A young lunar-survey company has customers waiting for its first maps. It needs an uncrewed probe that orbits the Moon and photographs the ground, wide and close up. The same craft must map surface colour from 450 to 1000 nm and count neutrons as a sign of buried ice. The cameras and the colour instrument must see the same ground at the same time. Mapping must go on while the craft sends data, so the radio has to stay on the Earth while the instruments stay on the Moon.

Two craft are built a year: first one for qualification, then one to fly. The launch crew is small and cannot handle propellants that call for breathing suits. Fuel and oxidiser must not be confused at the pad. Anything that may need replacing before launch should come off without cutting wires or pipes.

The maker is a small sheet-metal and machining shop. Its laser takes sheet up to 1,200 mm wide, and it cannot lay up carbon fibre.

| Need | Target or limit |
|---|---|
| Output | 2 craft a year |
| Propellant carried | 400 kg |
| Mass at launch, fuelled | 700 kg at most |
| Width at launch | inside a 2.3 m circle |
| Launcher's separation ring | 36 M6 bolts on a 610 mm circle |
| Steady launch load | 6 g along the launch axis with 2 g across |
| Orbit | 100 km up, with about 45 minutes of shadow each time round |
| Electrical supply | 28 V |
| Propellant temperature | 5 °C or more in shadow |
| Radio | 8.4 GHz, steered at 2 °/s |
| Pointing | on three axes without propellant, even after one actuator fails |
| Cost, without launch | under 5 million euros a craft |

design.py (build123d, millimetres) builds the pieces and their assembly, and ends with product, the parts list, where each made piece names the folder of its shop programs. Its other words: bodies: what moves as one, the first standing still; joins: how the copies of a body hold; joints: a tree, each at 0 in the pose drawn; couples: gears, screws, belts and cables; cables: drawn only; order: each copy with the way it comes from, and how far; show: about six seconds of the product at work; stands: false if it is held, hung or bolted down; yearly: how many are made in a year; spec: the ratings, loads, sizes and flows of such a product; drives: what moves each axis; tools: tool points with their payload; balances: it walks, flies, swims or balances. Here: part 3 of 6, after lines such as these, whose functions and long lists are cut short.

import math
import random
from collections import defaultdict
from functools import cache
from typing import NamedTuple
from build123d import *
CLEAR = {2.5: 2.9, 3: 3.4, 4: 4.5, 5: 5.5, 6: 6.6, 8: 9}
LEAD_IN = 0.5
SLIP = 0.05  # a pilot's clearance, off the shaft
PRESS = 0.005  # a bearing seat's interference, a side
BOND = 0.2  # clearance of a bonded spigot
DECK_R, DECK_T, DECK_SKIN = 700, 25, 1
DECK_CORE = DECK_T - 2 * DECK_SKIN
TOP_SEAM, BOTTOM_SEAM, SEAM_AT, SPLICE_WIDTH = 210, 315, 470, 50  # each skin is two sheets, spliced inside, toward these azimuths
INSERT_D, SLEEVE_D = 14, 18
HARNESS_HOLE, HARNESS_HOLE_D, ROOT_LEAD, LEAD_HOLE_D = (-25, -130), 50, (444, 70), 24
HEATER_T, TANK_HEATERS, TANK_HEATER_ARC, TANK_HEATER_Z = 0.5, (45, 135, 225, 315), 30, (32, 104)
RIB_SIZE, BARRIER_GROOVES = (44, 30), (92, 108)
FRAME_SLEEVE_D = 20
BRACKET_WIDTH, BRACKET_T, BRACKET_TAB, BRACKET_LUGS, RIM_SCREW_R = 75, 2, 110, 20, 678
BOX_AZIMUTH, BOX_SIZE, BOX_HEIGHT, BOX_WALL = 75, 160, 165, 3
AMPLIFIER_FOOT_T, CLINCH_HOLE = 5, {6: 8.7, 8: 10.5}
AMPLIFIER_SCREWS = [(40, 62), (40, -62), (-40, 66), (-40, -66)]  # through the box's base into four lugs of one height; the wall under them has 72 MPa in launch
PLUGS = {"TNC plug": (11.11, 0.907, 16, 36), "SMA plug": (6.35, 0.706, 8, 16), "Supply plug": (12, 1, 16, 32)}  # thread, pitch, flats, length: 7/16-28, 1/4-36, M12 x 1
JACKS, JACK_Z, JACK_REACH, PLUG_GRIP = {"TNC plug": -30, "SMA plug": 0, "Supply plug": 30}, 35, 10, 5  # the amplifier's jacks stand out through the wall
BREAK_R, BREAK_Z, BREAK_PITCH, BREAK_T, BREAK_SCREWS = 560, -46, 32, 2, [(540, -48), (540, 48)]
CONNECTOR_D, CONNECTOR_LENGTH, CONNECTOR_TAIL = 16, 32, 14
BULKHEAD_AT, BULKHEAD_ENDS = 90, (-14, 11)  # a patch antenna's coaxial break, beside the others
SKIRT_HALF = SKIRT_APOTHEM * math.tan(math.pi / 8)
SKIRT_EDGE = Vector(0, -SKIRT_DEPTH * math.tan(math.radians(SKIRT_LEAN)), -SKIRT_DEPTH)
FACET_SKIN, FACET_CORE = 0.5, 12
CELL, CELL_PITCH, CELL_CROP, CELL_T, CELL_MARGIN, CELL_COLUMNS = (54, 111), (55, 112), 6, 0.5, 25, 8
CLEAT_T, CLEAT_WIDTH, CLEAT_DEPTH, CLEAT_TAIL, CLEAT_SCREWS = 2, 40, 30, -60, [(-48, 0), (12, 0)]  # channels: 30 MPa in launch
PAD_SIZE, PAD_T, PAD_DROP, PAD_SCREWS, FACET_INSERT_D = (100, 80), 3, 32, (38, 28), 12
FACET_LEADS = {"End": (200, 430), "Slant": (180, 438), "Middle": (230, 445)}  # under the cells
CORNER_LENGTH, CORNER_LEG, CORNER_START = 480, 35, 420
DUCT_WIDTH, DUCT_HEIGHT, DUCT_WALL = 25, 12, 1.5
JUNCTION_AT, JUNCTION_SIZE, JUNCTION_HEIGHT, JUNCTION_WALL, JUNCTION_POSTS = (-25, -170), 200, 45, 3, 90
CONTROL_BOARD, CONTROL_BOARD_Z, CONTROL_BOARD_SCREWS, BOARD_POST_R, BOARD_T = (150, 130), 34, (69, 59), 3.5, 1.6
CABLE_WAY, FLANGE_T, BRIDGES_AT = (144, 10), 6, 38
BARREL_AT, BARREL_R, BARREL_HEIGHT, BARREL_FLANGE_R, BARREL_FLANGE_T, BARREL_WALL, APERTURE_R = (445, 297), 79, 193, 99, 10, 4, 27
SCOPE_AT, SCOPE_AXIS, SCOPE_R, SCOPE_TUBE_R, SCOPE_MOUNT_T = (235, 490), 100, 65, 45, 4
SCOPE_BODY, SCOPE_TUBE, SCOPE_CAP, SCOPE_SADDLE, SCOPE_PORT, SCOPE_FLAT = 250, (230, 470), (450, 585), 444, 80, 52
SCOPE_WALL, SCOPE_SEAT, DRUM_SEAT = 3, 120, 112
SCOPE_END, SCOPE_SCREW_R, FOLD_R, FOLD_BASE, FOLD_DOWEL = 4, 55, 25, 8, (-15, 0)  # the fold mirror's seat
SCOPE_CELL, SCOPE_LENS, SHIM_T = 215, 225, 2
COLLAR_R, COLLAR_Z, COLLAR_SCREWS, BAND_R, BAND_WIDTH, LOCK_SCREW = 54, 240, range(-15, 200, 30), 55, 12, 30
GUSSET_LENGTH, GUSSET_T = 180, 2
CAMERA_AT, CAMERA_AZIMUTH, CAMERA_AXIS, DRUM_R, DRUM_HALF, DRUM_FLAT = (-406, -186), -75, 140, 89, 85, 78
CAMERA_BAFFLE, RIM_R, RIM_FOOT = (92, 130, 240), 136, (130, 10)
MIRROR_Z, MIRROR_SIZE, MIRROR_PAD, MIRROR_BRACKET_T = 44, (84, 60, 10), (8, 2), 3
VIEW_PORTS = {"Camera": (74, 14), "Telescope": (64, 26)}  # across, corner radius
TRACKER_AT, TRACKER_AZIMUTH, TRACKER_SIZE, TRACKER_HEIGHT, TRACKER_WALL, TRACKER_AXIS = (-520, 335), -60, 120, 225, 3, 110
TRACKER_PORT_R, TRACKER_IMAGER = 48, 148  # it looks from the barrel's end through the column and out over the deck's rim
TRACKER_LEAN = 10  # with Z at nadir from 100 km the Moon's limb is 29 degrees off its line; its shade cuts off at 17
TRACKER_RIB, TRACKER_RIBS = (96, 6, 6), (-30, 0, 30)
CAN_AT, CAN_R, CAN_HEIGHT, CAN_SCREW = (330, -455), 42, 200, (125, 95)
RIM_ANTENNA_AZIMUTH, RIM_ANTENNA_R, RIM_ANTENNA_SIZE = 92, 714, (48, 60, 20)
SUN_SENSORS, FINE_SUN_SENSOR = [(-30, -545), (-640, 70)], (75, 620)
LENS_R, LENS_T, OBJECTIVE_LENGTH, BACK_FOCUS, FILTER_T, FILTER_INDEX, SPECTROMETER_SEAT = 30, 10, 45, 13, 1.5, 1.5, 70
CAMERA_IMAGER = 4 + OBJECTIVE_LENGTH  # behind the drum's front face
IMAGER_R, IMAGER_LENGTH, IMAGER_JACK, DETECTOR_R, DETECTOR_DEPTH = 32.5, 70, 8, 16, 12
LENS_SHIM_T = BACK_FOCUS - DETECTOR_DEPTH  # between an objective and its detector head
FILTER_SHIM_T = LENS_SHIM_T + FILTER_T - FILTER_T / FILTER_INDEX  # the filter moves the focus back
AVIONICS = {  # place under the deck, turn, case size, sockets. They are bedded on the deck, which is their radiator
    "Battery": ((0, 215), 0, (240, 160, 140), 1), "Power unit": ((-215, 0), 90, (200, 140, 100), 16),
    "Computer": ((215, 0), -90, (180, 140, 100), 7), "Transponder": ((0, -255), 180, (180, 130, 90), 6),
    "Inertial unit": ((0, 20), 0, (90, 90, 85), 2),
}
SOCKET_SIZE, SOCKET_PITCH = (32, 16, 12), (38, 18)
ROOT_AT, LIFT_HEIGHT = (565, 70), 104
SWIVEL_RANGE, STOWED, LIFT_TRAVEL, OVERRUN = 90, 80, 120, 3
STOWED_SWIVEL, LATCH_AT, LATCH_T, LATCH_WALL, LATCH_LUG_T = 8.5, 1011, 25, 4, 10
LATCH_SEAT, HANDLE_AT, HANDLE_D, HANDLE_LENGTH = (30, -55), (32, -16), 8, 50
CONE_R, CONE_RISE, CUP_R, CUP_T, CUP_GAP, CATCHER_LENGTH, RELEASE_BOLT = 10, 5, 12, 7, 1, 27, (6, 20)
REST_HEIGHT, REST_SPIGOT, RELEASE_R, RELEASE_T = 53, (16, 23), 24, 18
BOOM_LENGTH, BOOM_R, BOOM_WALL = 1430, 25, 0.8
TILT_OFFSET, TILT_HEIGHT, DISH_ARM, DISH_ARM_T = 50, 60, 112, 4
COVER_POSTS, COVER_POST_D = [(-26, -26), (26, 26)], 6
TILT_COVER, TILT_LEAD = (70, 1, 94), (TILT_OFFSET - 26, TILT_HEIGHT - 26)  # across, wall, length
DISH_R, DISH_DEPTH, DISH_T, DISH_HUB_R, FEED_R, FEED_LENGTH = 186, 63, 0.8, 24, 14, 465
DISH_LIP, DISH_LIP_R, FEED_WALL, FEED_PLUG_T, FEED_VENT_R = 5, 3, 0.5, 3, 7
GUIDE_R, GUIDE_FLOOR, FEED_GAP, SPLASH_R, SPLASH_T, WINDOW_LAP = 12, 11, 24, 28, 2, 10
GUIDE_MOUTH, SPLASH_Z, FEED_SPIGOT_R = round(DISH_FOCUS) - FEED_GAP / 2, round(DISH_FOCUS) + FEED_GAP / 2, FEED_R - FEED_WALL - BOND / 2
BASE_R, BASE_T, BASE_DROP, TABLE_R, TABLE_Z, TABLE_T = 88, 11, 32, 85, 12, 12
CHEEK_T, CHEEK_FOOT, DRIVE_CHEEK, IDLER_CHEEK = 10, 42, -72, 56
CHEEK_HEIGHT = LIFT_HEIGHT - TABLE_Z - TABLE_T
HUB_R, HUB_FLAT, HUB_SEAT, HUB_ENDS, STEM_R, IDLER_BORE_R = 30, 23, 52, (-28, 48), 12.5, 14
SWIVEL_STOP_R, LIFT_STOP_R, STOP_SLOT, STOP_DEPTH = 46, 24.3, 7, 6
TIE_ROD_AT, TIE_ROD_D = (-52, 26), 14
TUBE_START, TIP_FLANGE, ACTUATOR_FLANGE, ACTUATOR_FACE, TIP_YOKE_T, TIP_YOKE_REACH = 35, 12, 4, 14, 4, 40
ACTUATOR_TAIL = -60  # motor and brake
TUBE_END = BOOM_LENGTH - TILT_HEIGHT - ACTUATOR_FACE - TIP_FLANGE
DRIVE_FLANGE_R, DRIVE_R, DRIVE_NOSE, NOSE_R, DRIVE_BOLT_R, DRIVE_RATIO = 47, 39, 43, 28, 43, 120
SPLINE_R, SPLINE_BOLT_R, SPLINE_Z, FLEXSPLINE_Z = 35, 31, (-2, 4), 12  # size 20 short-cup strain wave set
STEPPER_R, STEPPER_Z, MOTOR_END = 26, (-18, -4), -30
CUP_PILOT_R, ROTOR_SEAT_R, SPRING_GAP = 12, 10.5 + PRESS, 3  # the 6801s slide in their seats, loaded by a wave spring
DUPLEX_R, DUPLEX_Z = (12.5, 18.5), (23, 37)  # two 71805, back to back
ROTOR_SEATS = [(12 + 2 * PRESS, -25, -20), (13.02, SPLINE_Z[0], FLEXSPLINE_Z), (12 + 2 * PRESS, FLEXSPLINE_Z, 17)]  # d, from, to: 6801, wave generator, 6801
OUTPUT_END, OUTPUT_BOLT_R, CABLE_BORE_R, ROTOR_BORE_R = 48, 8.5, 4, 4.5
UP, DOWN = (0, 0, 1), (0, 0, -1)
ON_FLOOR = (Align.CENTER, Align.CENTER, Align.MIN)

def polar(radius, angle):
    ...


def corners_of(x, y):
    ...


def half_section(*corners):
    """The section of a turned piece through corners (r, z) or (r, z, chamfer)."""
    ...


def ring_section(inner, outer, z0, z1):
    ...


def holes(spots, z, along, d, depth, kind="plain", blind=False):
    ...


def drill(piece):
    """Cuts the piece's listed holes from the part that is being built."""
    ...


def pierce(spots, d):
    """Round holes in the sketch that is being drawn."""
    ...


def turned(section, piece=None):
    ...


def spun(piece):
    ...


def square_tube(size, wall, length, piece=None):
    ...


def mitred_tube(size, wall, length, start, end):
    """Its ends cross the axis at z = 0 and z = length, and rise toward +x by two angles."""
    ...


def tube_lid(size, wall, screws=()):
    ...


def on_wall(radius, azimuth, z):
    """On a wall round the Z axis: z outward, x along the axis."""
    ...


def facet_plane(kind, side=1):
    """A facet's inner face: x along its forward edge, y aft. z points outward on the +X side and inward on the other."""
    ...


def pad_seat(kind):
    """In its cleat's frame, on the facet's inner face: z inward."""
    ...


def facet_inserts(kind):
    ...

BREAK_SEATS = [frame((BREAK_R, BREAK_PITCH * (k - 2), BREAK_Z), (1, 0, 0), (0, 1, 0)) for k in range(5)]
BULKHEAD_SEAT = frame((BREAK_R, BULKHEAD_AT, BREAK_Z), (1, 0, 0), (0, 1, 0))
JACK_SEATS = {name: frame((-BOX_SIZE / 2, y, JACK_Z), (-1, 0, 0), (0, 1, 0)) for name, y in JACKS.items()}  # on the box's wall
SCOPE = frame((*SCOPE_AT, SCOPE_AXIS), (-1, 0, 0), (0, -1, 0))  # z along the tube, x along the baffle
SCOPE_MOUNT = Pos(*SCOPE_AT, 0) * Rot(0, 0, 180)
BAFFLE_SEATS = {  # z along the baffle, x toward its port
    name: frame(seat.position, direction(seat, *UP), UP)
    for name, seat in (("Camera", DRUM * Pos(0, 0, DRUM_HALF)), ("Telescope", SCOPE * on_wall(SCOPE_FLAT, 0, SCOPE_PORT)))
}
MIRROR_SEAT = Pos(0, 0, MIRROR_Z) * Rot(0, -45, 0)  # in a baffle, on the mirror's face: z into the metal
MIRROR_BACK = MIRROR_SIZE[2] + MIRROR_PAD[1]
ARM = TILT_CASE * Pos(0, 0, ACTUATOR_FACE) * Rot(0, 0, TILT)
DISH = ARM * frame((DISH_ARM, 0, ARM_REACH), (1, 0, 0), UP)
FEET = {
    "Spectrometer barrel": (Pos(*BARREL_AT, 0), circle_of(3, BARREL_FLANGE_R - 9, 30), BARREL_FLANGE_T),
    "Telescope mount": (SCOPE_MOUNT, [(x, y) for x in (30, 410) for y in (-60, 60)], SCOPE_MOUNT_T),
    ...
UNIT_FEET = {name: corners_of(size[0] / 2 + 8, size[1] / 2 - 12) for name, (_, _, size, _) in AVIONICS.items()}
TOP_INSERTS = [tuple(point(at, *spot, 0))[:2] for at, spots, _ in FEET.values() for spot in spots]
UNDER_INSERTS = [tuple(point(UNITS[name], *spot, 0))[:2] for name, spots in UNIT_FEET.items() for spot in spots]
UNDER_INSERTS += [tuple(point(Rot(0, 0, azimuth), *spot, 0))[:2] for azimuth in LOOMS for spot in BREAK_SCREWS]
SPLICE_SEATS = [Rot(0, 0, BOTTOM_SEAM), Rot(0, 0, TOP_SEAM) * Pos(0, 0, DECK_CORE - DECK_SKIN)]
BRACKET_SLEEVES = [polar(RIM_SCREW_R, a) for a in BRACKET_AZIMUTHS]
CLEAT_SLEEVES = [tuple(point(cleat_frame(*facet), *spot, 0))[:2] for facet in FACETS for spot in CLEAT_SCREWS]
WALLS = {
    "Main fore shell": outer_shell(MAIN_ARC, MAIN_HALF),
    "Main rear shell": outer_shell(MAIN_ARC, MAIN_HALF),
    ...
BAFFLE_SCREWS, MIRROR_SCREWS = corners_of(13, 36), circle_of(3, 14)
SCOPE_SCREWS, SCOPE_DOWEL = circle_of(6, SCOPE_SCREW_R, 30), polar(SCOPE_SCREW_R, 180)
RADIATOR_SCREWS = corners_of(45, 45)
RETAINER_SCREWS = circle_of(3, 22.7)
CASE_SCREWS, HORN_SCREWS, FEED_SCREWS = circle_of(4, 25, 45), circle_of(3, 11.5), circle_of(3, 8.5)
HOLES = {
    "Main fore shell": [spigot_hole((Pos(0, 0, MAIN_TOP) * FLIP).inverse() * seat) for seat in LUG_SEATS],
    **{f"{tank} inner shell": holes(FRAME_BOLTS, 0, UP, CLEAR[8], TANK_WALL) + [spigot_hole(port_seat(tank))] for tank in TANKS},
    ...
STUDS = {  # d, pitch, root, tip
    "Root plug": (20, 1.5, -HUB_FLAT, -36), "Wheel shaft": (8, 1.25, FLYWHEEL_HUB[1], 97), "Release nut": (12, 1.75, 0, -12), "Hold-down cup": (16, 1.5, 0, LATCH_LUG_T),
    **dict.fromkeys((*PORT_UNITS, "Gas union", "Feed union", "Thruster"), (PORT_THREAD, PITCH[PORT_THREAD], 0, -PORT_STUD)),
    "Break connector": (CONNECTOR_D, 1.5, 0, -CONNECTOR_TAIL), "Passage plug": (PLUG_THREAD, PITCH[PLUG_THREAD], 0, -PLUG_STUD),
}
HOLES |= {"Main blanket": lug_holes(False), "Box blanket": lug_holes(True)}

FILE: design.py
def make_thruster():
    """Valve, heat barrier, catalyst bed and nozzle in line. It is fed through its stud, whose shoulder carries the seal; its lead leaves toward +x."""
    d, _, root, tip = STUDS["Thruster"]
    with BuildPart() as thruster:
        revolve(half_section(
            (0, root), (2.5, root), (2.5, tip), (d / 2, tip, 1), (d / 2, 10), (15, 10, 1), (15, 58), (17, 58, 1), (17, 70, 2), (11, 70),
            (11, 155), (7, 165), (7, 205), (11, 230), (10, 230), (2, 208), (0, 208)), Axis.Z)
        for z in BARRIER_GROOVES:
            revolve(ring_section(9, 11, z, z + 5), Axis.Z, mode=Mode.SUBTRACT)
        with BuildSketch():
            RegularPolygon(12, 6, major_radius=False)
        extrude(amount=10)
    return thruster.part


def make_passage_plug():
    d, _, root, tip = STUDS["Passage plug"]
    with BuildPart() as plug:
        revolve(half_section((0, tip), (d / 2, tip, 0.7), (d / 2, root), (7, root), (7, 3, LEAD_IN), (0, 3)), Axis.Z)
        with BuildSketch(Plane.XY.offset(3)):
            RegularPolygon(2.5, 6, major_radius=False)
        extrude(amount=-5, mode=Mode.SUBTRACT)
    return plug.part


def slab(length, width, thickness):
    with BuildPart() as part:
        Box(length, width, thickness, align=ON_FLOOR)
    return part.part


def make_pod_heater():
    return slab(42, 52, HEATER_T)


def make_patch_antenna():
    with BuildPart() as antenna:
        Box(70, 40, 10, align=ON_FLOOR)
        chamfer(antenna.edges().group_by(Axis.Z)[-1], 3)
    return antenna.part


def make_deck_bracket():
    with BuildPart() as bracket:
        extrude(WALLS["Deck bracket"].section(), BRACKET_WIDTH / 2, both=True)
        drill("Deck bracket")
    return bracket.part


def box_plate(spots, d):
    with BuildPart() as plate:
        with BuildSketch():
            RectangleRounded(BOX_SIZE, BOX_SIZE, 2 * BOX_WALL)
            pierce(spots, d)
        extrude(amount=BOX_WALL)
    return plate.part


def make_box_base():
    return box_plate(AMPLIFIER_SCREWS, CLEAR[6])


def make_box_wall():
    return square_tube(BOX_SIZE, BOX_WALL, BOX_HEIGHT, "Box wall")


def make_radiator():
    return box_plate(RADIATOR_SCREWS, CLEAR[4])


def make_radio_amplifier():
    with BuildPart() as amplifier:
        Box(110, 110, BOX_HEIGHT, align=ON_FLOOR)
        with BuildSketch():
            Rectangle(110, 148)
            pierce(AMPLIFIER_SCREWS, CLEAR[6])
        extrude(amount=AMPLIFIER_FOOT_T)
        with Locations((BOX_WALL + 1 - BOX_SIZE / 2, 0, JACK_Z)):  # isolator and filters, behind the jacks
            Box(BOX_SIZE / 2, 90, 30, align=(Align.MIN, Align.CENTER, Align.CENTER))
        for name, seat in JACK_SEATS.items():
            with Locations(seat):
                Cylinder(PLUGS[name][0] / 2, 2 * JACK_REACH)
        drill("Radio amplifier")
    return amplifier.part


def cable_plug(piece):
    """A coupling nut and the sleeve behind it."""
    d, _, flats, length = PLUGS[piece]
    sleeve = round(d) / 2 - LEAD_IN
    with BuildPart() as plug:
        add(thin_nut(d, flats, length / 2))
        revolve(half_section((0, PLUG_GRIP), (d / 2, PLUG_GRIP), (d / 2, length / 2), (sleeve, length / 2), (sleeve, length, LEAD_IN), (0, length)), Axis.Z)
    return plug.part


def make_tnc_plug():
    return cable_plug("TNC plug")


def make_sma_plug():
    return cable_plug("SMA plug")


def make_supply_plug():
    return cable_plug("Supply plug")


def make_sma_bulkhead():
    r, (tail, nose) = PLUGS["SMA plug"][0] / 2, BULKHEAD_ENDS
    return turned(half_section((0, tail), (r, tail, LEAD_IN), (r, 0), (5.5, 0), (5.5, 3), (r, 3), (r, nose, LEAD_IN), (0, nose)))


def make_sma_nut():
    return thin_nut(PLUGS["SMA plug"][0], 10, BREAK_T)


def make_connector_bracket():
    with BuildPart() as bracket:
        extrude(WALLS["Connector bracket"].section(), BULKHEAD_AT + 12, both=True)
        with Locations(BULKHEAD_SEAT):
            Hole(CLEAR[6] / 2, BREAK_T + 1)
        with Locations(*BREAK_SEATS):
            Hole((CONNECTOR_D + 0.5) / 2, BREAK_T + 1)
        with Locations(*BREAK_SCREWS):
            Hole(CLEAR[5] / 2, DECK_T + BREAK_T + 1)
    return bracket.part


def make_break_connector():
    """A jam-nut receptacle."""
    r = CONNECTOR_D / 2
    return turned(half_section(
        (0, -CONNECTOR_TAIL), (r, -CONNECTOR_TAIL, 1), (r, 0), (12, 0), (12, 3), (9, 3), (9, 7), (11, 7), (11, 22, 1), (r, 22), (r, CONNECTOR_LENGTH), (0, CONNECTOR_LENGTH)))


# ---------------------------------------------------------------- deck and skirt


def deck_skin(inserts, seam, keep):
    with BuildPart() as skin:
        with BuildSketch():
            Circle(DECK_R)
            pierce(inserts, CLEAR[5])
            pierce(BRACKET_SLEEVES + CLEAT_SLEEVES, CLEAR[6])
            pierce([ROOT_AT], 106)
            pierce([HARNESS_HOLE], HARNESS_HOLE_D)
            pierce([ROOT_LEAD, *SUN_SENSORS], LEAD_HOLE_D)
            split(bisect_by=Plane(polar(SEAM_AT, seam), z_dir=polar(-1, seam)), keep=keep)
        extrude(amount=DECK_SKIN)
    return skin.part


def make_top_skin():
    return deck_skin(TOP_INSERTS, TOP_SEAM, Keep.TOP)


def make_bottom_skin():
    return deck_skin(UNDER_INSERTS, BOTTOM_SEAM, Keep.TOP)


def make_skin_segment():
    return deck_skin(TOP_INSERTS, TOP_SEAM, Keep.BOTTOM)


def make_bottom_segment():
    return deck_skin(UNDER_INSERTS, BOTTOM_SEAM, Keep.BOTTOM)


def make_skin_splice():
    """Lies in a rebate of the core. Its laps bear 250 N/mm, all that the skin does."""
    with BuildPart() as splice:
        with BuildSketch():
            Circle(DECK_R - DECK_SKIN - BOND)
            with Locations((SEAM_AT, 0)):
                Rectangle(SPLICE_WIDTH, 2 * DECK_R, mode=Mode.INTERSECT)
        extrude(amount=DECK_SKIN)
    return splice.part


def make_deck_core():
    with BuildPart() as core:
        with BuildSketch():
            Circle(DECK_R - DECK_SKIN - BOND)
            pierce(TOP_INSERTS + UNDER_INSERTS, INSERT_D + BOND)
            pierce(BRACKET_SLEEVES + CLEAT_SLEEVES, SLEEVE_D + BOND)
            pierce([ROOT_AT], 106)
            pierce([HARNESS_HOLE], HARNESS_HOLE_D)
            pierce([ROOT_LEAD, *SUN_SENSORS], LEAD_HOLE_D)
        extrude(amount=DECK_CORE)
        with Locations(*[seat * Pos(SEAM_AT, 0, 0) for seat in SPLICE_SEATS]):
            Box(SPLICE_WIDTH + 1, 2 * DECK_R, DECK_SKIN, align=ON_FLOOR, mode=Mode.SUBTRACT)
    return core.part


EDGE_STRIPS, EDGE_ARC = 4, 89.9


def make_deck_edge():
    with BuildPart() as edge:
        revolve(ring_section(DECK_R - DECK_SKIN, DECK_R, 0, DECK_CORE - BOND), Axis.Z, EDGE_ARC)
    return edge.part


def spool(d, bore):
    r, h = d / 2, DECK_CORE
    return turned(half_section((bore / 2, 0), (r, 0), (r, 8), (r - 2.5, 8), (r - 2.5, h - 8), (r, h - 8), (r, h), (bore / 2, h)))


def make_deck_insert():
    return spool(INSERT_D, 5)


def make_deck_sleeve():
    return spool(SLEEVE_D, CLEAR[6])


def make_frame_sleeve():
    return spool(FRAME_SLEEVE_D, CLEAR[8])


def facet_outline(kind):
    plane = facet_plane(kind)
    slant, depth, width = SKIRT_EDGE.dot(plane.x_dir), SKIRT_EDGE.dot(plane.y_dir), 2 * SKIRT_HALF
    if kind == "End":  # stepped round the outrigger
        return [(0, 0), (SKIRT_HALF, 0), (SKIRT_HALF + slant, depth), (280, depth), (280, 860), (240, 815), (205, 700), (105, 700), (80, 415), (15, 195)]
    if kind == "Middle":  # open behind the fourth thruster pod
        return [(0, 0), (width, 0), (width, depth), (width - 120, depth), (width - 120, 480), (120, 480), (120, depth), (0, depth)]
    return [(0, 0), (width, 0), (width + slant, depth), (slant, depth)]


def facet_layer(kind, thickness, insert_hole):
    with BuildPart() as layer:
        with BuildSketch():
            Polygon(*facet_outline(kind), align=None)
            pierce([FACET_LEADS[kind]], 2 * CABLE_BORE_R)
            pierce(facet_inserts(kind), insert_hole)
        extrude(amount=thickness)
    return layer.part


def make_end_skin():
    return facet_layer("End", FACET_SKIN, CLEAR[4])


def make_slant_skin():
    return facet_layer("Slant", FACET_SKIN, CLEAR[4])


def make_middle_skin():
    return facet_layer("Middle", FACET_SKIN, CLEAR[4])


def make_end_core():
    return facet_layer("End", FACET_CORE, FACET_INSERT_D + BOND)


def make_slant_core():
    return facet_layer("Slant", FACET_CORE, FACET_INSERT_D + BOND)


def make_middle_core():
    return facet_layer("Middle", FACET_CORE, FACET_INSERT_D + BOND)


def make_facet_insert():
    return turned(ring_section(2, FACET_INSERT_D / 2, 0, FACET_CORE))


def make_cleat_pad():
    with BuildPart() as pad:
        with BuildSketch():
            RectangleRounded(*PAD_SIZE, 10)
            pierce(corners_of(*PAD_SCREWS), CLEAR[4])
        extrude(amount=PAD_T)
    return pad.part


def cleat(kind):
    """A channel, open aft, whose end is sawn to its facet's lean."""
    end = Plane(pad_seat(kind)).offset(PAD_T)
    with BuildPart() as channel:
        with BuildSketch(Plane.YZ.offset(CLEAT_TAIL)):
            Rectangle(CLEAT_WIDTH, CLEAT_DEPTH, align=(Align.CENTER, Align.MIN))
            with Locations((0, CLEAT_T)):
                Rectangle(CLEAT_WIDTH - 2 * CLEAT_T, CLEAT_DEPTH, align=(Align.CENTER, Align.MIN), mode=Mode.SUBTRACT)
        extrude(amount=end.origin.X + CLEAT_DEPTH - CLEAT_TAIL)
        split(bisect_by=end)
        drill(f"{kind} cleat")
    return channel.part


def make_end_cleat():
    return cleat("End")


def make_slant_cleat():
    return cleat("Slant")


def make_middle_cleat():
    return cleat("Middle")


def folded(piece, width):
    with BuildPart() as strip:
        extrude(WALLS[piece].section(), width / 2, both=True)
    return strip.part


def make_end_corner():
    return folded("End corner", CORNER_LENGTH)


def make_middle_corner():
    return folded("Middle corner", CORNER_LENGTH)


def cell_string(count):
    """Cells with two cropped corners, joined by their interconnects."""
    (w, h), c = CELL, CELL_CROP
    with BuildPart() as string:
        with BuildSketch():
            with Locations(*[(k * CELL_PITCH[0], 0) for k in range(count)]):
                Polygon((0, c), (c, 0), (w, 0), (w, h), (c, h), (0, h - c), align=None)
            with Locations((w / 2, h / 2)):
                Rectangle((count - 1) * CELL_PITCH[0] + 1, h - 4 * c, align=(Align.MIN, Align.CENTER))
        extrude(amount=CELL_T)
    return string.part


def make_single_cell():
    return cell_string(1)


def make_two_cell_string():
    return cell_string(2)


def make_four_cell_string():
    return cell_string(4)


def make_five_cell_string():
    return cell_string(5)


def make_ten_cell_string():
    return cell_string(10)


# ---------------------------------------------------------------- ducts, junction box, avionics

DUCT_NAMES = {500: "Long duct", 400: "Medium duct", 185: "Short duct", 150: "Stub duct"}
DUCT_LENGTHS = {name: length for length, name in DUCT_NAMES.items()}


def duct(piece):
    """A channel, open toward the deck, that covers a cable."""
    with BuildPart() as channel:
        with BuildSketch(Plane.YZ):
            Rectangle(DUCT_WIDTH, DUCT_HEIGHT, align=(Align.CENTER, Align.MIN))
            with Locations((0, DUCT_WALL)):
                Rectangle(DUCT_WIDTH - 2 * DUCT_WALL, DUCT_HEIGHT, align=(Align.CENTER, Align.MIN), mode=Mode.SUBTRACT)
        extrude(amount=DUCT_LENGTHS[piece])
    return channel.part


def make_long_duct():
    return duct("Long duct")


def make_medium_duct():
    return duct("Medium duct")


def make_short_duct():
    return duct("Short duct")


def make_stub_duct():
    return duct("Stub duct")


def make_junction_cover():
    inside = JUNCTION_SIZE - 2 * JUNCTION_WALL
    with BuildPart() as cover:
        with BuildSketch():
            RectangleRounded(JUNCTION_SIZE, JUNCTION_SIZE, 4)
        extrude(amount=JUNCTION_HEIGHT)
        with BuildSketch() as room:
            Rectangle(inside, 2 * JUNCTION_POSTS - 20)
            Rectangle(2 * JUNCTION_POSTS - 20, inside)
            fillet(room.vertices(), 7)
        extrude(amount=JUNCTION_HEIGHT - JUNCTION_WALL, mode=Mode.SUBTRACT)
        with Locations(*[(x, y, CONTROL_BOARD_Z) for x, y in corners_of(*CONTROL_BOARD_SCREWS)]):
            Cylinder(BOARD_POST_R, JUNCTION_HEIGHT - CONTROL_BOARD_Z, align=ON_FLOOR)
        with PolarLocations(JUNCTION_SIZE / 2, 3, angular_range=270):
            Box(3 * JUNCTION_WALL, *CABLE_WAY, align=ON_FLOOR, mode=Mode.SUBTRACT)
        drill("Junction cover")
    return cover.part


def make_control_board():
    with BuildPart() as board:
        with BuildSketch():
            Rectangle(*CONTROL_BOARD)
            pierce(corners_of(*CONTROL_BOARD_SCREWS), 3.2)
        extrude(amount=BOARD_T)
    return board.part


def make_gap_pad():
    """Leads the motor bridges' heat from the back of the board to the cover."""
    return slab(24, 108, JUNCTION_HEIGHT - JUNCTION_WALL - CONTROL_BOARD_Z)


def socket_spots(name):
    *_, (length, width, height), count = AVIONICS[name]
    columns = length // SOCKET_PITCH[0]
    return [(SOCKET_PITCH[0] * (k % columns - (columns - 1) / 2), width / 2, height - 14 - SOCKET_PITCH[1] * (k // columns)) for k in range(count)]


def avionics_case(name):
    """A flanged case with a keyed socket for each cable, on the side that faces the craft's axis. They are plugged before the deck goes on."""
    length, width, height = AVIONICS[name][2]
    with BuildPart() as case:
        Box(length, width, height, align=ON_FLOOR)
        with BuildSketch():
            Rectangle(length + 32, width)
            pierce(UNIT_FEET[name], CLEAR[5])
        extrude(amount=FLANGE_T)
        with Locations(*socket_spots(name)):
            Box(*SOCKET_SIZE)
    return case.part


def make_battery():
    return avionics_case("Battery")


def make_power_unit():
    return avionics_case("Power unit")


def make_computer():
    return avionics_case("Computer")


def make_transponder():
    return avionics_case("Transponder")


def make_inertial_unit():
    return avionics_case("Inertial unit")


# ---------------------------------------------------------------- instruments


def convex_lens(radius, thickness):
    with BuildPart() as lens:
        with BuildSketch(Plane.XZ):
            with BuildLine():
                Polyline((0, thickness), (0, 0), (radius, 0), (radius, thickness - 4))
                TangentArc((0, thickness), (radius, thickness - 4), tangent=(1, 0))
            make_face()
        revolve(axis=Axis.Z)
    return lens.part


def make_objective():
    with BuildPart() as objective:
        add(convex_lens(APERTURE_R - 4, OBJECTIVE_LENGTH - 1))
        revolve(ring_section(APERTURE_R - 4, LENS_R - BOND / 2, 0, OBJECTIVE_LENGTH), Axis.Z)
    return objective.part


def make_imager():
    """A detector head that looks along -Z, with its socket at the back."""
    r, jack, back = IMAGER_R - BOND / 2, PLUGS["Supply plug"][0] / 2, IMAGER_LENGTH - IMAGER_JACK
    return turned(half_section((0, DETECTOR_DEPTH), (DETECTOR_R, DETECTOR_DEPTH), (DETECTOR_R, 0), (r, 0, 1), (r, back, 2), (jack, back), (jack, IMAGER_LENGTH), (0, IMAGER_LENGTH)))


def make_wedge_filter():
    """Its graded band lies on the spectrometer's detector and is as long: each row sees its own wavelength, and the orbit sweeps the ground across the rows."""
    return turned(ring_section(0, DETECTOR_R - BOND / 2, DETECTOR_DEPTH - FILTER_T, DETECTOR_DEPTH))


def detector_shim(thickness):
    """Chosen and lapped on test, with the detector running, until a collimator's star is sharp. Then the head is bonded."""
    return turned(ring_section(APERTURE_R - 3, IMAGER_R - BOND, 0, thickness))


def make_lens_shim():
    return detector_shim(LENS_SHIM_T)


def make_spectrometer_shim():
    return detector_shim(FILTER_SHIM_T)


def make_spectrometer_barrel():
    bore, top = BARREL_R - BARREL_WALL, BARREL_HEIGHT - FLANGE_T
    return turned(half_section((bore, 0), (BARREL_FLANGE_R, 0), (BARREL_FLANGE_R, BARREL_FLANGE_T, 1), (BARREL_R, BARREL_FLANGE_T, 3), (BARREL_R, top), (bore, top, LEAD_IN)), "Spectrometer barrel")


def make_spectrometer_front():
    """The barrel's lid, z = 0 outside. Its tube carries lens and detector."""
    spigot, seat, stop = BARREL_R - BARREL_WALL - BOND / 2, SPECTROMETER_SEAT, SPECTROMETER_SEAT - OBJECTIVE_LENGTH
    return turned(half_section(
        (APERTURE_R, 0, 2), (BARREL_R, 0, 2), (BARREL_R, FLANGE_T), (spigot, FLANGE_T), (spigot, 14, LEAD_IN), (37, 14), (37, 90, LEAD_IN),
        (IMAGER_R, 90, LEAD_IN), (IMAGER_R, seat), (LENS_R, seat, LEAD_IN), (LENS_R, stop), (APERTURE_R, stop)))


def make_telescope_mount():
    with BuildPart() as mount:
        extrude(WALLS["Telescope mount"].section(), 75, both=True)
        for x, radius in ((0, SCOPE_R + 3), (SCOPE_SADDLE, SCOPE_TUBE_R + 9)):
            with BuildSketch(Plane.YZ.offset(x)):
                with Locations((0, 20)):
                    Rectangle(200, 200, align=(Align.CENTER, Align.MIN))
                foot = 40 if x else 75
                Polygon((-foot, 20), (foot, 20), (radius - 1, SCOPE_AXIS), (1 - radius, SCOPE_AXIS), align=None, mode=Mode.SUBTRACT)
                pierce([(0, SCOPE_AXIS)], 2 * radius)
            extrude(amount=2 * SCOPE_MOUNT_T, both=True, mode=Mode.SUBTRACT)
        with Locations(SCOPE_MOUNT.inverse() * SCOPE):
            Hole(4.5, 2 * SCOPE_MOUNT_T)
            with Locations(*SCOPE_SCREWS):
                Hole(CLEAR[4] / 2, 2 * SCOPE_MOUNT_T)
            with Locations((0, 0, SCOPE_SADDLE)):
                Hole(SCOPE_TUBE_R + 0.3, 2 * SCOPE_MOUNT_T)
        with Locations(*FEET["Telescope mount"][1]):
            Hole(CLEAR[5] / 2, 2 * SCOPE_MOUNT_T)
    return mount.part


def make_telescope_gusset():
    """Closes the flank between the body and the mount's foot."""
    top = SCOPE_AXIS - 2 * SCOPE_MOUNT_T
    with BuildPart() as gusset:
        with BuildSketch():
            Polygon((6, 0), (GUSSET_LENGTH + 40, 0), (GUSSET_LENGTH, top), (0, top), (0, 6), align=None)
        extrude(amount=GUSSET_T)
    return gusset.part


def make_telescope_body():
    seat, bore = SCOPE_TUBE_R + BOND / 2, SCOPE_TUBE_R
    with BuildPart() as body:
        revolve(half_section(
            (bore, SCOPE_END, LEAD_IN), (SCOPE_R, SCOPE_END, LEAD_IN), (SCOPE_R, 185, 2), (SCOPE_R - 5, 185), (SCOPE_R - 5, 225, 2), (COLLAR_R, 225), (COLLAR_R, SCOPE_BODY, 2),
            (seat, SCOPE_BODY, LEAD_IN), (seat, SCOPE_CELL), (bore - 1, SCOPE_CELL), (bore - 1, 16), (bore, 16)), Axis.Z)
        revolve(ring_section(SCOPE_R - 3, SCOPE_R, 160, 165), Axis.Z, mode=Mode.SUBTRACT)
        with Locations((SCOPE_FLAT, 0, SCOPE_PORT)):
            Box(SCOPE_R, 2 * SCOPE_R, SCOPE_SEAT, align=(Align.MIN, Align.CENTER, Align.CENTER), mode=Mode.SUBTRACT)
        drill("Telescope body")
    return body.part


def make_telescope_tube():
    return turned(ring_section(SCOPE_TUBE_R - SCOPE_WALL, SCOPE_TUBE_R, *SCOPE_TUBE), "Telescope tube")


def make_telescope_cap():
    (start, end), r, seat, shoulder = SCOPE_CAP, SCOPE_TUBE_R + 6, SCOPE_TUBE_R + BOND / 2, SCOPE_TUBE[1] + SHIM_T
    with BuildPart() as cap:
        revolve(half_section(
            (seat, start, LEAD_IN), (BAND_R, start, 1), (BAND_R, start + BAND_WIDTH, 1), (r, start + BAND_WIDTH), (r, end - 45, 2), (r - 4, end - 45), (r - 4, end, 10),
            (6, end), (6, end - 12), (25, end - 12), (25, end - 40), (IMAGER_R, end - 40), (IMAGER_R, shoulder, LEAD_IN), (seat, shoulder)), Axis.Z)
        revolve(ring_section(r - 2, r, start + 35, start + 40), Axis.Z, mode=Mode.SUBTRACT)
        drill("Telescope cap")
    return cap.part


def make_focus_shim():
    """Lapped on test, with the detector running, until a collimator's star is sharp."""
    return turned(ring_section(SCOPE_TUBE_R - 5, SCOPE_TUBE_R - BOND, 0, SHIM_T))


def make_lens_cell():
    """Shut in between the body's shoulder and the tube's end."""
    bore, r = SCOPE_TUBE_R - SCOPE_WALL, SCOPE_TUBE_R + (BOND - SLIP) / 2
    return turned(half_section((bore, SCOPE_CELL, LEAD_IN), (r, SCOPE_CELL, 0.3), (r, SCOPE_TUBE[0]), (bore - 3, SCOPE_TUBE[0]), (bore - 3, SCOPE_LENS), (bore, SCOPE_LENS)))


def make_mirror_seat():
    """Pilots centre the fold mirror in the body, and two dowels clock it to the side port."""
    pilot, top = SCOPE_TUBE_R - SLIP / 2, FOLD_BASE + 5
    return turned(half_section(
        (0, 0), (SCOPE_R, 0, LEAD_IN), (SCOPE_R, SCOPE_END), (pilot, SCOPE_END), (pilot, top, LEAD_IN), (FOLD_R, top, LEAD_IN), (FOLD_R, FOLD_BASE), (0, FOLD_BASE)), "Mirror seat")


def make_telescope_lens():
    return convex_lens(SCOPE_TUBE_R - SCOPE_WALL - BOND / 2, LENS_T)


def make_fold_mirror():
    with BuildPart() as mirror:
        revolve(ring_section(0, FOLD_R - SLIP / 2, FOLD_BASE, SCOPE_PORT + 30), Axis.Z)
        split(bisect_by=Plane((0, 0, SCOPE_PORT), z_dir=(1, 0, 1)), keep=Keep.BOTTOM)
        drill("Fold mirror")
    return mirror.part


def view_port(name):
    """Where the line of sight leaves a baffle: z outward."""
    (root, _, _), (mouth, length) = WALLS[f"{name} baffle"].corners[1:]
    return on_wall(round(root + 1 + (mouth - root) * MIRROR_Z / length), 0, MIRROR_Z)


def baffle(name):
    size, corner = VIEW_PORTS[name]
    with BuildPart() as shade:
        add(spun(f"{name} baffle"))
        with BuildSketch(Plane(view_port(name))):
            RectangleRounded(size, size, corner)
        extrude(amount=20, both=True, mode=Mode.SUBTRACT)
    return shade.part


def make_telescope_baffle():
    return baffle("Telescope")


def make_camera_baffle():
    return baffle("Camera")


HOLES |= {f"{name} baffle": holes(BAFFLE_SCREWS, 0, UP, CLEAR[4], 1) for name in BAFFLE_SEATS}


def make_mirror_bracket():
    """Stands under the baffle's screws and leans over the lens."""
    with BuildPart() as bracket:
        extrude(WALLS["Mirror bracket"].section(), MIRROR_SIZE[1] / 2, both=True)
        with BuildSketch(Plane.XY.offset(1)):
            RectangleRounded(42, 88, 6)
        extrude(amount=MIRROR_BRACKET_T)
        Hole(FOLD_R, MIRROR_BRACKET_T + 1)
        with Locations(*BAFFLE_SCREWS):
            Hole(CLEAR[4] / 2, MIRROR_BRACKET_T + 1)
        with Locations(*[MIRROR_SEAT * Pos(*spot, MIRROR_BACK) for spot in MIRROR_SCREWS]):
            Hole(CLEAR[3] / 2, MIRROR_BRACKET_T + 1)
    return bracket.part


def make_turning_mirror():
    """Aluminium like its bracket, which it touches on three small pads only."""
    with BuildPart() as mirror:
        Box(*MIRROR_SIZE, align=ON_FLOOR)
        with Locations(*MIRROR_SCREWS):
            Cylinder(MIRROR_PAD[0] / 2, MIRROR_BACK, align=ON_FLOOR)
        drill("Turning mirror")
    return mirror.part


def make_baffle_rim():
    root, mouth, length = CAMERA_BAFFLE
    seat = lambda z: root + (mouth - root) * z / length + BOND / 2
    return turned(half_section((seat(length - 14), length - 14), (RIM_R, length - 14, 1), (RIM_R, length + 2, 1), (seat(length + 2), length + 2)))


def make_baffle_foot():
    with BuildPart() as foot:
        with BuildSketch():
            Trapezoid(RIM_FOOT[0], 30, 75, align=(Align.CENTER, Align.MIN))
            pierce([(0, CAMERA_AXIS)], 2 * RIM_R + BOND)
        extrude(amount=RIM_FOOT[1])
    return foot.part


def make_camera_pedestal():
    top = CAMERA_AXIS - DRUM_FLAT
    return turned(half_section(
        (0, top - FLANGE_T), (44, top - FLANGE_T), (72, 0), (114, 0), (114, FLANGE_T, 1), (75, FLANGE_T), (48, top), (0, top)), "Camera pedestal")


def make_camera_drum():
    """Lens and detector sit in the front wall; the back is hollow."""
    h, seat = DRUM_HALF, DRUM_HALF - CAMERA_IMAGER
    with BuildPart() as drum:
        revolve(half_section(
            (68, -h, LEAD_IN), (DRUM_R, -h, 4), (DRUM_R, h, 2), (APERTURE_R - 3, h), (APERTURE_R - 3, h - 4), (LENS_R, h - 4), (LENS_R, seat, LEAD_IN),
            (IMAGER_R, seat), (IMAGER_R, seat - 14, LEAD_IN), (68, seat - 14)), Axis.Z)
        with Locations((DRUM_FLAT, 0, 0)):
            Box(DRUM_R, 2 * DRUM_R, DRUM_SEAT, align=(Align.MIN, Align.CENTER, Align.CENTER), mode=Mode.SUBTRACT)
        drill("Camera drum")
    return drum.part


def make_drum_lid():
    return turned(half_section((CABLE_BORE_R, -8), (80, -8, 1), (80, 0), (68 - BOND / 2, 0), (68 - BOND / 2, 8, LEAD_IN), (64, 8), (64, -4), (CABLE_BORE_R, -4)))


def make_boom_rest():
    """Stands on the camera's drum and carries the stowed boom through launch."""
    spigot, depth = (REST_SPIGOT[0] - BOND / 2) / 2, REST_SPIGOT[1]
    return turned(half_section((0, -depth), (spigot, -depth, LEAD_IN), (spigot, 0), (9, 0), (9, REST_HEIGHT), (0, REST_HEIGHT)), "Boom rest")

def make_release_nut():
    """Its cone seats the boom's cup. Fired, its split nut lets the bolt go."""
    d, _, root, tip = STUDS["Release nut"]
    top = RELEASE_T + CONE_RISE
    return turned(half_section(
        (0, tip), (d / 2, tip, 1), (d / 2, root), (RELEASE_R, root), (RELEASE_R, RELEASE_T, 2), (CONE_R, RELEASE_T), (CONE_R - CONE_RISE, top), (0, top)), "Release nut")


def make_tracker_base():
    h = TRACKER_SIZE / 2 + 3
    with BuildPart() as base:
        with BuildSketch() as plan:
            Polygon((-h, -h), (h + 20, -h), (h + 20, h), (-25, h + 20), (-h, h + 20), align=None)
            fillet(plan.vertices(), 8)
            pierce(FEET["Tracker base"][1], CLEAR[5])
            pierce([(0, 0)], 80)
        extrude(amount=FLANGE_T)
    return base.part


def make_tracker_column():
    """Black inside, it is the tracker's sun shade."""
    with BuildPart() as column:
        add(mitred_tube(TRACKER_SIZE, TRACKER_WALL, TRACKER_HEIGHT, -TRACKER_LEAN, 0))
        with Locations(on_wall(0, 0, TRACKER_AXIS)):
            Hole(TRACKER_PORT_R)
    return column.part


def make_tracker_lid():
    return tube_lid(TRACKER_SIZE, TRACKER_WALL)


def make_tracker_rib():
    return slab(*TRACKER_RIB)


def make_tracker_barrel():
    spigot, seat, stop = TRACKER_PORT_R - BOND / 2, TRACKER_IMAGER, TRACKER_IMAGER - OBJECTIVE_LENGTH
    return turned(half_section(
        (44, -TRACKER_WALL), (spigot, -TRACKER_WALL, LEAD_IN), (spigot, 0), (59, 0, 2), (59, 85, 3), (47, 85), (47, 170, 1), (38, 170), (38, 182, 1),
        (IMAGER_R, 182, LEAD_IN), (IMAGER_R, seat), (LENS_R, seat, LEAD_IN), (LENS_R, stop), (APERTURE_R, stop), (APERTURE_R, stop - 4), (36, stop - 4), (44, 80)))


def make_detector_can():
    bore = CAN_R - 4
    return turned(half_section(
        (bore, 0, LEAD_IN), (CAN_R + 17, 0), (CAN_R + 17, FLANGE_T, 1), (CAN_R, FLANGE_T), (CAN_R, CAN_HEIGHT, 8), (0, CAN_HEIGHT), (0, 150), (bore, 150)), "Detector can")


def make_neutron_detector():
    r = CAN_R - 4 - BOND / 2
    return turned(half_section((0, 25), (8, 25), (8, 35), (r, 35, 2), (r, 150, 2), (0, 150)))


def coarse_sensor(radius, height):
    return turned(half_section((0, 0), (radius, 0), (radius, height - 10), (radius - 8, height), (8, height), (8, height - 2), (0, height - 2)))


def make_sun_sensor():
    return coarse_sensor(32, 28)


def make_pod_sun_sensor():
    return coarse_sensor(25, 20)


def make_rim_antenna():
    with BuildPart() as antenna:
        Box(*RIM_ANTENNA_SIZE, align=ON_FLOOR)
        chamfer(antenna.edges().group_by(Axis.Z)[-1], 3)
        with BuildSketch():
            RectangleRounded(48, 48, 6, align=(Align.MAX, Align.CENTER))
            pierce(FEET["Rim antenna"][1], CLEAR[5])
        extrude(amount=FLANGE_T)
    return antenna.part


def make_fine_sun_sensor():
    with BuildPart() as sensor:
        Box(84, 60, 50, align=ON_FLOOR)
        with BuildSketch():
            RectangleRounded(122, 40, 6)
            pierce(FEET["Fine sun sensor"][1], CLEAR[5])
        extrude(amount=FLANGE_T)
        with Locations((0, -12, 50)):
            Box(24, 16, 6, mode=Mode.SUBTRACT)
    return sensor.part


# ---------------------------------------------------------------- drive cartridge


def make_drive_housing():
    seat = DUPLEX_R[1] - PRESS
    return turned(half_section(
        (SPLINE_R, -4, LEAD_IN), (DRIVE_FLANGE_R, -4, LEAD_IN), (DRIVE_FLANGE_R, 0), (DRIVE_R - SLIP / 2, 0), (DRIVE_R - SLIP / 2, 12), (33.5, 36), (NOSE_R, 36), (NOSE_R, DRIVE_NOSE),
        (23, DRIVE_NOSE), (23, DRIVE_NOSE - 4), (seat - 2, DRIVE_NOSE - 4), (seat - 2, DUPLEX_Z[1]), (seat, DUPLEX_Z[1]), (seat, DUPLEX_Z[0], LEAD_IN),
        (27, DUPLEX_Z[0]), (27, SPLINE_Z[1]), (SPLINE_R, SPLINE_Z[1])), "Drive housing")


def make_motor_housing():
    r, floor = SPLINE_R - SLIP / 2, ROTOR_SEATS[0][1] - SPRING_GAP
    return turned(half_section(
        (7.5, MOTOR_END), (r, MOTOR_END, 1), (r, SPLINE_Z[0], LEAD_IN), (STEPPER_R, SPLINE_Z[0], LEAD_IN), (STEPPER_R, STEPPER_Z[0]), (23, STEPPER_Z[0]),
        (23, -20), (ROTOR_SEAT_R, -20, 0.3), (ROTOR_SEAT_R, floor), (7.5, floor)), "Motor housing")  # seat for 6801


def make_rotor_shaft():
    (d, tail, shoulder), (hub, hub_from, hub_to), (_, _, nose) = ROTOR_SEATS
    return turned(half_section(
        (ROTOR_BORE_R, tail), (d / 2, tail, 0.3), (d / 2, shoulder), (7.3, shoulder), (7.3, -19), (8.5, -19), (8.5, -17), (7, -17), (7, hub_from),
        (hub / 2, hub_from), (hub / 2, hub_to), (d / 2, hub_to), (d / 2, nose, 0.3), (ROTOR_BORE_R, nose)))


def make_output_shaft():
    z, seat, journal, pilot = FLEXSPLINE_Z, ROTOR_SEAT_R, DUPLEX_R[0] + PRESS, CUP_PILOT_R - PRESS  # for 6801, 71805 and the flexspline
    return turned(half_section(
        (seat, z - 2.5, 0.3), (pilot, z - 2.5, 0.3), (pilot, z), (19, z, 0.3), (19, z + 6), (13.4, z + 6), (13.4, DUPLEX_Z[0]), (journal, DUPLEX_Z[0]),
        (journal, OUTPUT_END, LEAD_IN), (CABLE_BORE_R, OUTPUT_END), (CABLE_BORE_R, z + 6), (8.5, z + 6), (8.5, z + 5), (seat, z + 5)), "Output shaft")


def make_cable_sleeve():
    """Turns with the output and keeps the leads off the fast rotor shaft."""
    return turned(ring_section(CABLE_BORE_R - 0.5, CABLE_BORE_R - SLIP / 2, MOTOR_END, OUTPUT_END))


def make_bearing_retainer():
    with BuildPart() as retainer:
        with BuildSketch():
            Circle(26.5)
            Circle(DUPLEX_R[1] - 2, mode=Mode.SUBTRACT)
            pierce(RETAINER_SCREWS, CLEAR[2.5])
        extrude(amount=2)
    return retainer.part


def make_stepper_stator():
    return turned(half_section((15, STEPPER_Z[0]), (STEPPER_R - SLIP / 2, STEPPER_Z[0], LEAD_IN), (STEPPER_R - SLIP / 2, STEPPER_Z[1]), (15, STEPPER_Z[1])))


def make_stepper_rotor():
    return turned(half_section((7 + SLIP / 2, STEPPER_Z[0] + 1, 0.3), (14.7, STEPPER_Z[0] + 1), (14.7, STEPPER_Z[1] - 1), (7 + SLIP / 2, STEPPER_Z[1] - 1)))


def make_circular_spline():
    r = SPLINE_R - SLIP / 2
    return turned(half_section((25.6, SPLINE_Z[0]), (r, SPLINE_Z[0]), (r, SPLINE_Z[1], LEAD_IN), (25.6, SPLINE_Z[1])), "Circular spline")


def make_flexspline():
    z = FLEXSPLINE_Z
    return turned(half_section((24.9, SPLINE_Z[0]), (25.5, SPLINE_Z[0]), (25.5, z), (CUP_PILOT_R, z), (CUP_PILOT_R, z - 3), (19, z - 3), (19, z - 0.6), (24.9, z - 0.6)), "Flexspline")


def make_wave_generator():
    return turned(half_section((6.5, SPLINE_Z[0], 0.3), (24.8, SPLINE_Z[0]), (24.8, SPLINE_Z[1], LEAD_IN), (6.5, SPLINE_Z[1])))


def make_potentiometer_track():
    r = 23 - SLIP
    return turned(half_section((19, DRIVE_NOSE - 4), (r, DRIVE_NOSE - 4, LEAD_IN), (r, DRIVE_NOSE), (19, DRIVE_NOSE)))


def make_potentiometer_wiper():
    """Its sleeve also clamps the output bearings, through a peel shim that is left out."""
    bore, z = DUPLEX_R[0] + SLIP / 2, DRIVE_NOSE
    return turned(half_section((bore, DUPLEX_Z[1]), (14.2, DUPLEX_Z[1]), (14.2, z - 3.5), (18.8, z - 3.5), (18.8, z), (16, z), (16, z + 1), (bore, z + 1)))


# ---------------------------------------------------------------- gimbal, boom, dish


def make_gimbal_base():
    return turned(half_section((DRIVE_R, -BASE_DROP, LEAD_IN), (52, -BASE_DROP, 1), (52, 0), (BASE_R, 0), (BASE_R, BASE_T, 1), (DRIVE_R, BASE_T)), "Gimbal base")


def stop_slot(radius, start, end):
    """The track of a stop pin."""
    return SlotArc(Edge.make_circle(radius, start_angle=start - OVERRUN, end_angle=end + OVERRUN), STOP_SLOT)


def make_turntable():
    pilot = DUPLEX_R[0] + SLIP / 2
    with BuildPart() as table:
        revolve(half_section((pilot, 0, LEAD_IN), (TABLE_R, 0, LEAD_IN), (TABLE_R, TABLE_T, 1), (CABLE_BORE_R, TABLE_T), (CABLE_BORE_R, 4), (pilot, 4)), Axis.Z)
        with BuildSketch():
            stop_slot(SWIVEL_STOP_R, -SWIVEL_RANGE, SWIVEL_RANGE)
        extrude(amount=STOP_DEPTH, mode=Mode.SUBTRACT)
        drill("Turntable")
    return table.part


def cheek(piece, radius, bore):
    """z is the lift axis; the foot lies toward -x."""
    with BuildPart() as plate:
        with BuildSketch():
            Circle(radius)
            Polygon((0, radius), (-CHEEK_HEIGHT, CHEEK_FOOT), (-CHEEK_HEIGHT, -CHEEK_FOOT), (0, -radius), align=None)
            Circle(bore, mode=Mode.SUBTRACT)
        extrude(amount=CHEEK_T)
        if piece == "Idler cheek":
            with BuildSketch():
                stop_slot(LIFT_STOP_R, -STOWED, LIFT_TRAVEL - STOWED)
            extrude(amount=CHEEK_T, mode=Mode.SUBTRACT)
        drill(piece)
    return plate.part


def make_drive_cheek():
    return cheek("Drive cheek", DRIVE_FLANGE_R + 1, DRIVE_R)


def make_idler_cheek():
    return cheek("Idler cheek", 34, IDLER_BORE_R)


def make_idler_stub():
    face, end = IDLER_CHEEK + CHEEK_T, HUB_ENDS[1]
    return turned(half_section(  # the 6805 slides on its journal
        (0, end - 7), (12.5 - PRESS, end - 7, LEAD_IN), (12.5 - PRESS, end), (IDLER_BORE_R - SLIP / 2, end), (IDLER_BORE_R - SLIP / 2, face), (34, face), (34, face + 8, 1), (0, face + 8)), "Idler stub")


def make_tie_rod():
    return turned(half_section((0, DRIVE_CHEEK + CHEEK_T), (TIE_ROD_D / 2, DRIVE_CHEEK + CHEEK_T, LEAD_IN), (TIE_ROD_D / 2, IDLER_CHEEK, LEAD_IN), (0, IDLER_CHEEK)), "Tie rod")


def make_boom_hub():
    (start, end), pilot = HUB_ENDS, DUPLEX_R[0] + SLIP / 2
    with BuildPart() as hub:
        revolve(half_section(  # seat for 6805
            (pilot, start, LEAD_IN), (HUB_R, start, LEAD_IN), (HUB_R, end, LEAD_IN), (18.5 - PRESS, end, LEAD_IN), (18.5 - PRESS, end - 7), (16.5, end - 7),
            (16.5, start + 10), (CABLE_BORE_R, start + 10), (CABLE_BORE_R, start + 4), (pilot, start + 4)), Axis.Z)
        with Locations((HUB_FLAT + 5, 0, 0), (-HUB_FLAT - 5, 0, 0)):
            Box(10, 2 * HUB_R, HUB_SEAT, mode=Mode.SUBTRACT)
        drill("Boom hub")
    return hub.part


def make_root_plug():
    d, _, root, tip = STUDS["Root plug"]
    stem, spigot = STEM_R - SLIP / 2, BOOM_R - BOOM_WALL - BOND / 2
    return turned(half_section(
        (6, tip), (d / 2, tip, 1), (d / 2, root), (8.8, root), (8.8, root + 3), (stem, root + 3, LEAD_IN), (stem, HUB_FLAT), (BOOM_R, HUB_FLAT),
        (BOOM_R, TUBE_START), (spigot, TUBE_START), (spigot, TUBE_START + 50, 1), (21, TUBE_START + 50), (21, TUBE_START + 5), (6, TUBE_START + 5)), "Root plug")


def make_boom_tube():
    return turned(ring_section(BOOM_R - BOOM_WALL, BOOM_R, TUBE_START, TUBE_END))


def make_latch_fitting():
    """A collar, bonded on the boom, whose lug reaches over the release nut and carries the cup."""
    (seat, y), r = LATCH_SEAT, BOOM_R + LATCH_WALL
    top, tip, root = seat + LATCH_LUG_T, y - CUP_R - 2, y + RELEASE_R + 5
    with BuildPart() as fitting:
        with BuildSketch() as plan:
            Circle(r)
            Polygon((0, root), (seat, root), (seat, tip), (top, tip), (top, -8), (0, r - 1), align=None)
            fillet(plan.vertices().filter_by(lambda v: v.Y > tip + 1), 7)
            fillet(plan.vertices().group_by(Axis.Y)[0], 2)
            Circle(BOOM_R + BOND / 2, mode=Mode.SUBTRACT)
        extrude(amount=LATCH_T)
        drill("Latch fitting")
    return fitting.part


def make_hold_down_cup():
    """Only its cone touches the release nut. The spring in its catcher, which draws the freed bolt back, is left out."""
    r, mouth, bore, room = STUDS["Hold-down cup"][0] / 2, CONE_R - CUP_GAP, CLEAR[RELEASE_BOLT[0]] / 2, (HEADS[RELEASE_BOLT[0]][0] + SLIP) / 2
    end, lid = CATCHER_LENGTH, sum(RELEASE_BOLT) - CUP_GAP
    return turned(half_section(
        (mouth, -CUP_T), (CUP_R, -CUP_T, LEAD_IN), (CUP_R, 0), (r, 0), (r, LATCH_LUG_T), (r - 1.5, LATCH_LUG_T), (r - 1.5, end, LEAD_IN), (bore, end),
        (bore, lid), (room, lid), (room, 8), (bore, 8), (bore, mouth - bore - CUP_T)))


def make_hold_down_bolt():
    return make_screw(*RELEASE_BOLT)


def make_latch_handle():
    """By it the fitter guides the cup down on to the cone."""
    return turned(ring_section(0, HANDLE_D / 2, LATCH_T - HANDLE_LENGTH, LATCH_T))


def make_tip_plug():
    spigot = BOOM_R - BOOM_WALL - BOND / 2
    return turned(half_section((20.05, -30), (spigot, -30, 1), (spigot, 0), (29, 0), (29, TIP_FLANGE, LEAD_IN), (20.05, TIP_FLANGE, LEAD_IN)), "Tip plug")


def make_actuator_case():
    return turned(half_section((7.05, ACTUATOR_TAIL), (20, ACTUATOR_TAIL, 1), (20, 0), (29, 0), (29, 4), (20, 4), (20, 8, LEAD_IN), (7.05, 8)), "Actuator case")


def make_actuator_output():
    tail = ACTUATOR_TAIL
    return turned(half_section(
        (CABLE_BORE_R, tail - 2), (9, tail - 2), (9, tail - 0.1), (7, tail - 0.1), (7, 8.1), (9, 8.1), (9, 8.3), (16, 8.3), (16, ACTUATOR_FACE), (CABLE_BORE_R, ACTUATOR_FACE)), "Actuator output")


def make_tip_yoke():
    """Carries the tilt actuator beside the boom's axis."""
    near, far = TILT_OFFSET - TILT_COVER[0] / 2, TILT_OFFSET + TILT_COVER[0] / 2
    with BuildPart() as yoke:
        extrude(WALLS["Tip yoke"].section(), far, both=True)
        with BuildSketch():
            Polygon((-18, -18), (18, -18), (24, near), (TIP_YOKE_REACH, near), (TIP_YOKE_REACH, far), (12, far), (-18, 18), align=None)
            pierce(HORN_SCREWS, CLEAR[3])
            pierce([(0, 0)], 2 * CABLE_BORE_R)
        extrude(amount=2 * TILT_HEIGHT, mode=Mode.INTERSECT)
        with BuildSketch(Plane.YZ.offset(TIP_YOKE_REACH)):
            with Locations((TILT_OFFSET, TILT_HEIGHT)):
                Circle(20.2)
            with Locations(TILT_LEAD):
                Circle(CABLE_BORE_R)
            with Locations(*[(TILT_OFFSET - v, TILT_HEIGHT + u) for u, v in COVER_POSTS]):
                Circle(CLEAR[3] / 2)
        extrude(amount=-TIP_YOKE_T, mode=Mode.SUBTRACT)
        drill("Tip yoke")
    return yoke.part


def make_tilt_cover():
    return square_tube(*TILT_COVER)


def make_tilt_cover_lid():
    return tube_lid(*TILT_COVER[:2], COVER_POSTS)


def make_cover_post():
    return turned(ring_section(0, COVER_POST_D / 2, 0, TILT_COVER[2]), "Cover post")


def make_dish_arm():
    with BuildPart() as arm:
        extrude(WALLS["Dish arm"].section(), 18, both=True)
        fillet(arm.edges().filter_by(Axis.Z).group_by(Axis.X)[0], 12)
        for at, spots in ((Pos(0, 0, 0), HORN_SCREWS), (ARM.inverse() * DISH, FEED_SCREWS)):
            with Locations(at):
                Hole(CABLE_BORE_R, DISH_ARM_T + 1)
                with Locations(*spots):
                    Hole(CLEAR[3] / 2, DISH_ARM_T + 1)
    return arm.part


def dish_curve(depth):
    """The reflector's parabola and its lip, at a depth below its front face."""
    hub, rim = Vector(DISH_HUB_R, 0, DISH_T), Vector(DISH_R, 0, DISH_DEPTH)
    knee = Vector((DISH_HUB_R + DISH_R) / 2, 0, DISH_T)
    way = (rim - knee).normalized()
    flat, edge = Vector(DOWN), Vector(way.Z, 0, -way.X)
    lip = rim - edge * DISH_LIP_R + (DISH_LIP_R + depth, 0, 0)
    return [Edge.make_bezier(hub + flat * depth, knee + (flat + edge) / (1 + flat.dot(edge)) * depth, rim + edge * depth),
            Edge.make_tangent_arc(rim + edge * depth, way, lip), Edge.make_line(lip, lip + (0, 0, DISH_LIP))]


def make_dish():
    front, back = dish_curve(0), dish_curve(DISH_T)
    hub = Wire.make_polygon([back[0] @ 0, (CABLE_BORE_R, 0, 0), (CABLE_BORE_R, 0, DISH_T), front[0] @ 0], close=False)
    return turned(Face(Wire([*hub.edges(), *front, Edge.make_line(front[-1] @ 1, back[-1] @ 1), *back[::-1]])), "Dish")


HOLES["Dish"] = holes(FEED_SCREWS, 0, UP, CLEAR[3], DISH_T)


def make_feed_base():
    """The waveguide. The coax ends in a launcher on its floor, which is left out."""
    return turned(half_section(
        (CABLE_BORE_R, 0), (20, 0), (20, FLANGE_T, 1), (FEED_SPIGOT_R, FLANGE_T), (FEED_SPIGOT_R, GUIDE_MOUTH, LEAD_IN), (GUIDE_R, GUIDE_MOUTH),
        (GUIDE_R, GUIDE_FLOOR), (CABLE_BORE_R, GUIDE_FLOOR)), "Feed base")


def make_feed_window():
    bore = FEED_R - FEED_WALL
    return turned(ring_section(bore, bore + 1, GUIDE_MOUTH - WINDOW_LAP, SPLASH_Z))


def make_splash_plate():
    """Its cone matches the waveguide's mouth."""
    r, z, top = FEED_SPIGOT_R, SPLASH_Z, SPLASH_Z + SPLASH_T
    return turned(half_section(
        (0, z - 11), (2, z - 11), (r, z - 5), (r, z), (SPLASH_R, z), (SPLASH_R, top), (r, top), (r, top + 15, LEAD_IN), (r - 2, top + 15), (r - 2, top), (0, top)))


def make_feed_tube():
    return turned(ring_section(FEED_R - FEED_WALL, FEED_R, SPLASH_Z + SPLASH_T, FEED_LENGTH))


def make_feed_plug():
    return turned(ring_section(FEED_VENT_R, FEED_SPIGOT_R, 0, FEED_PLUG_T))
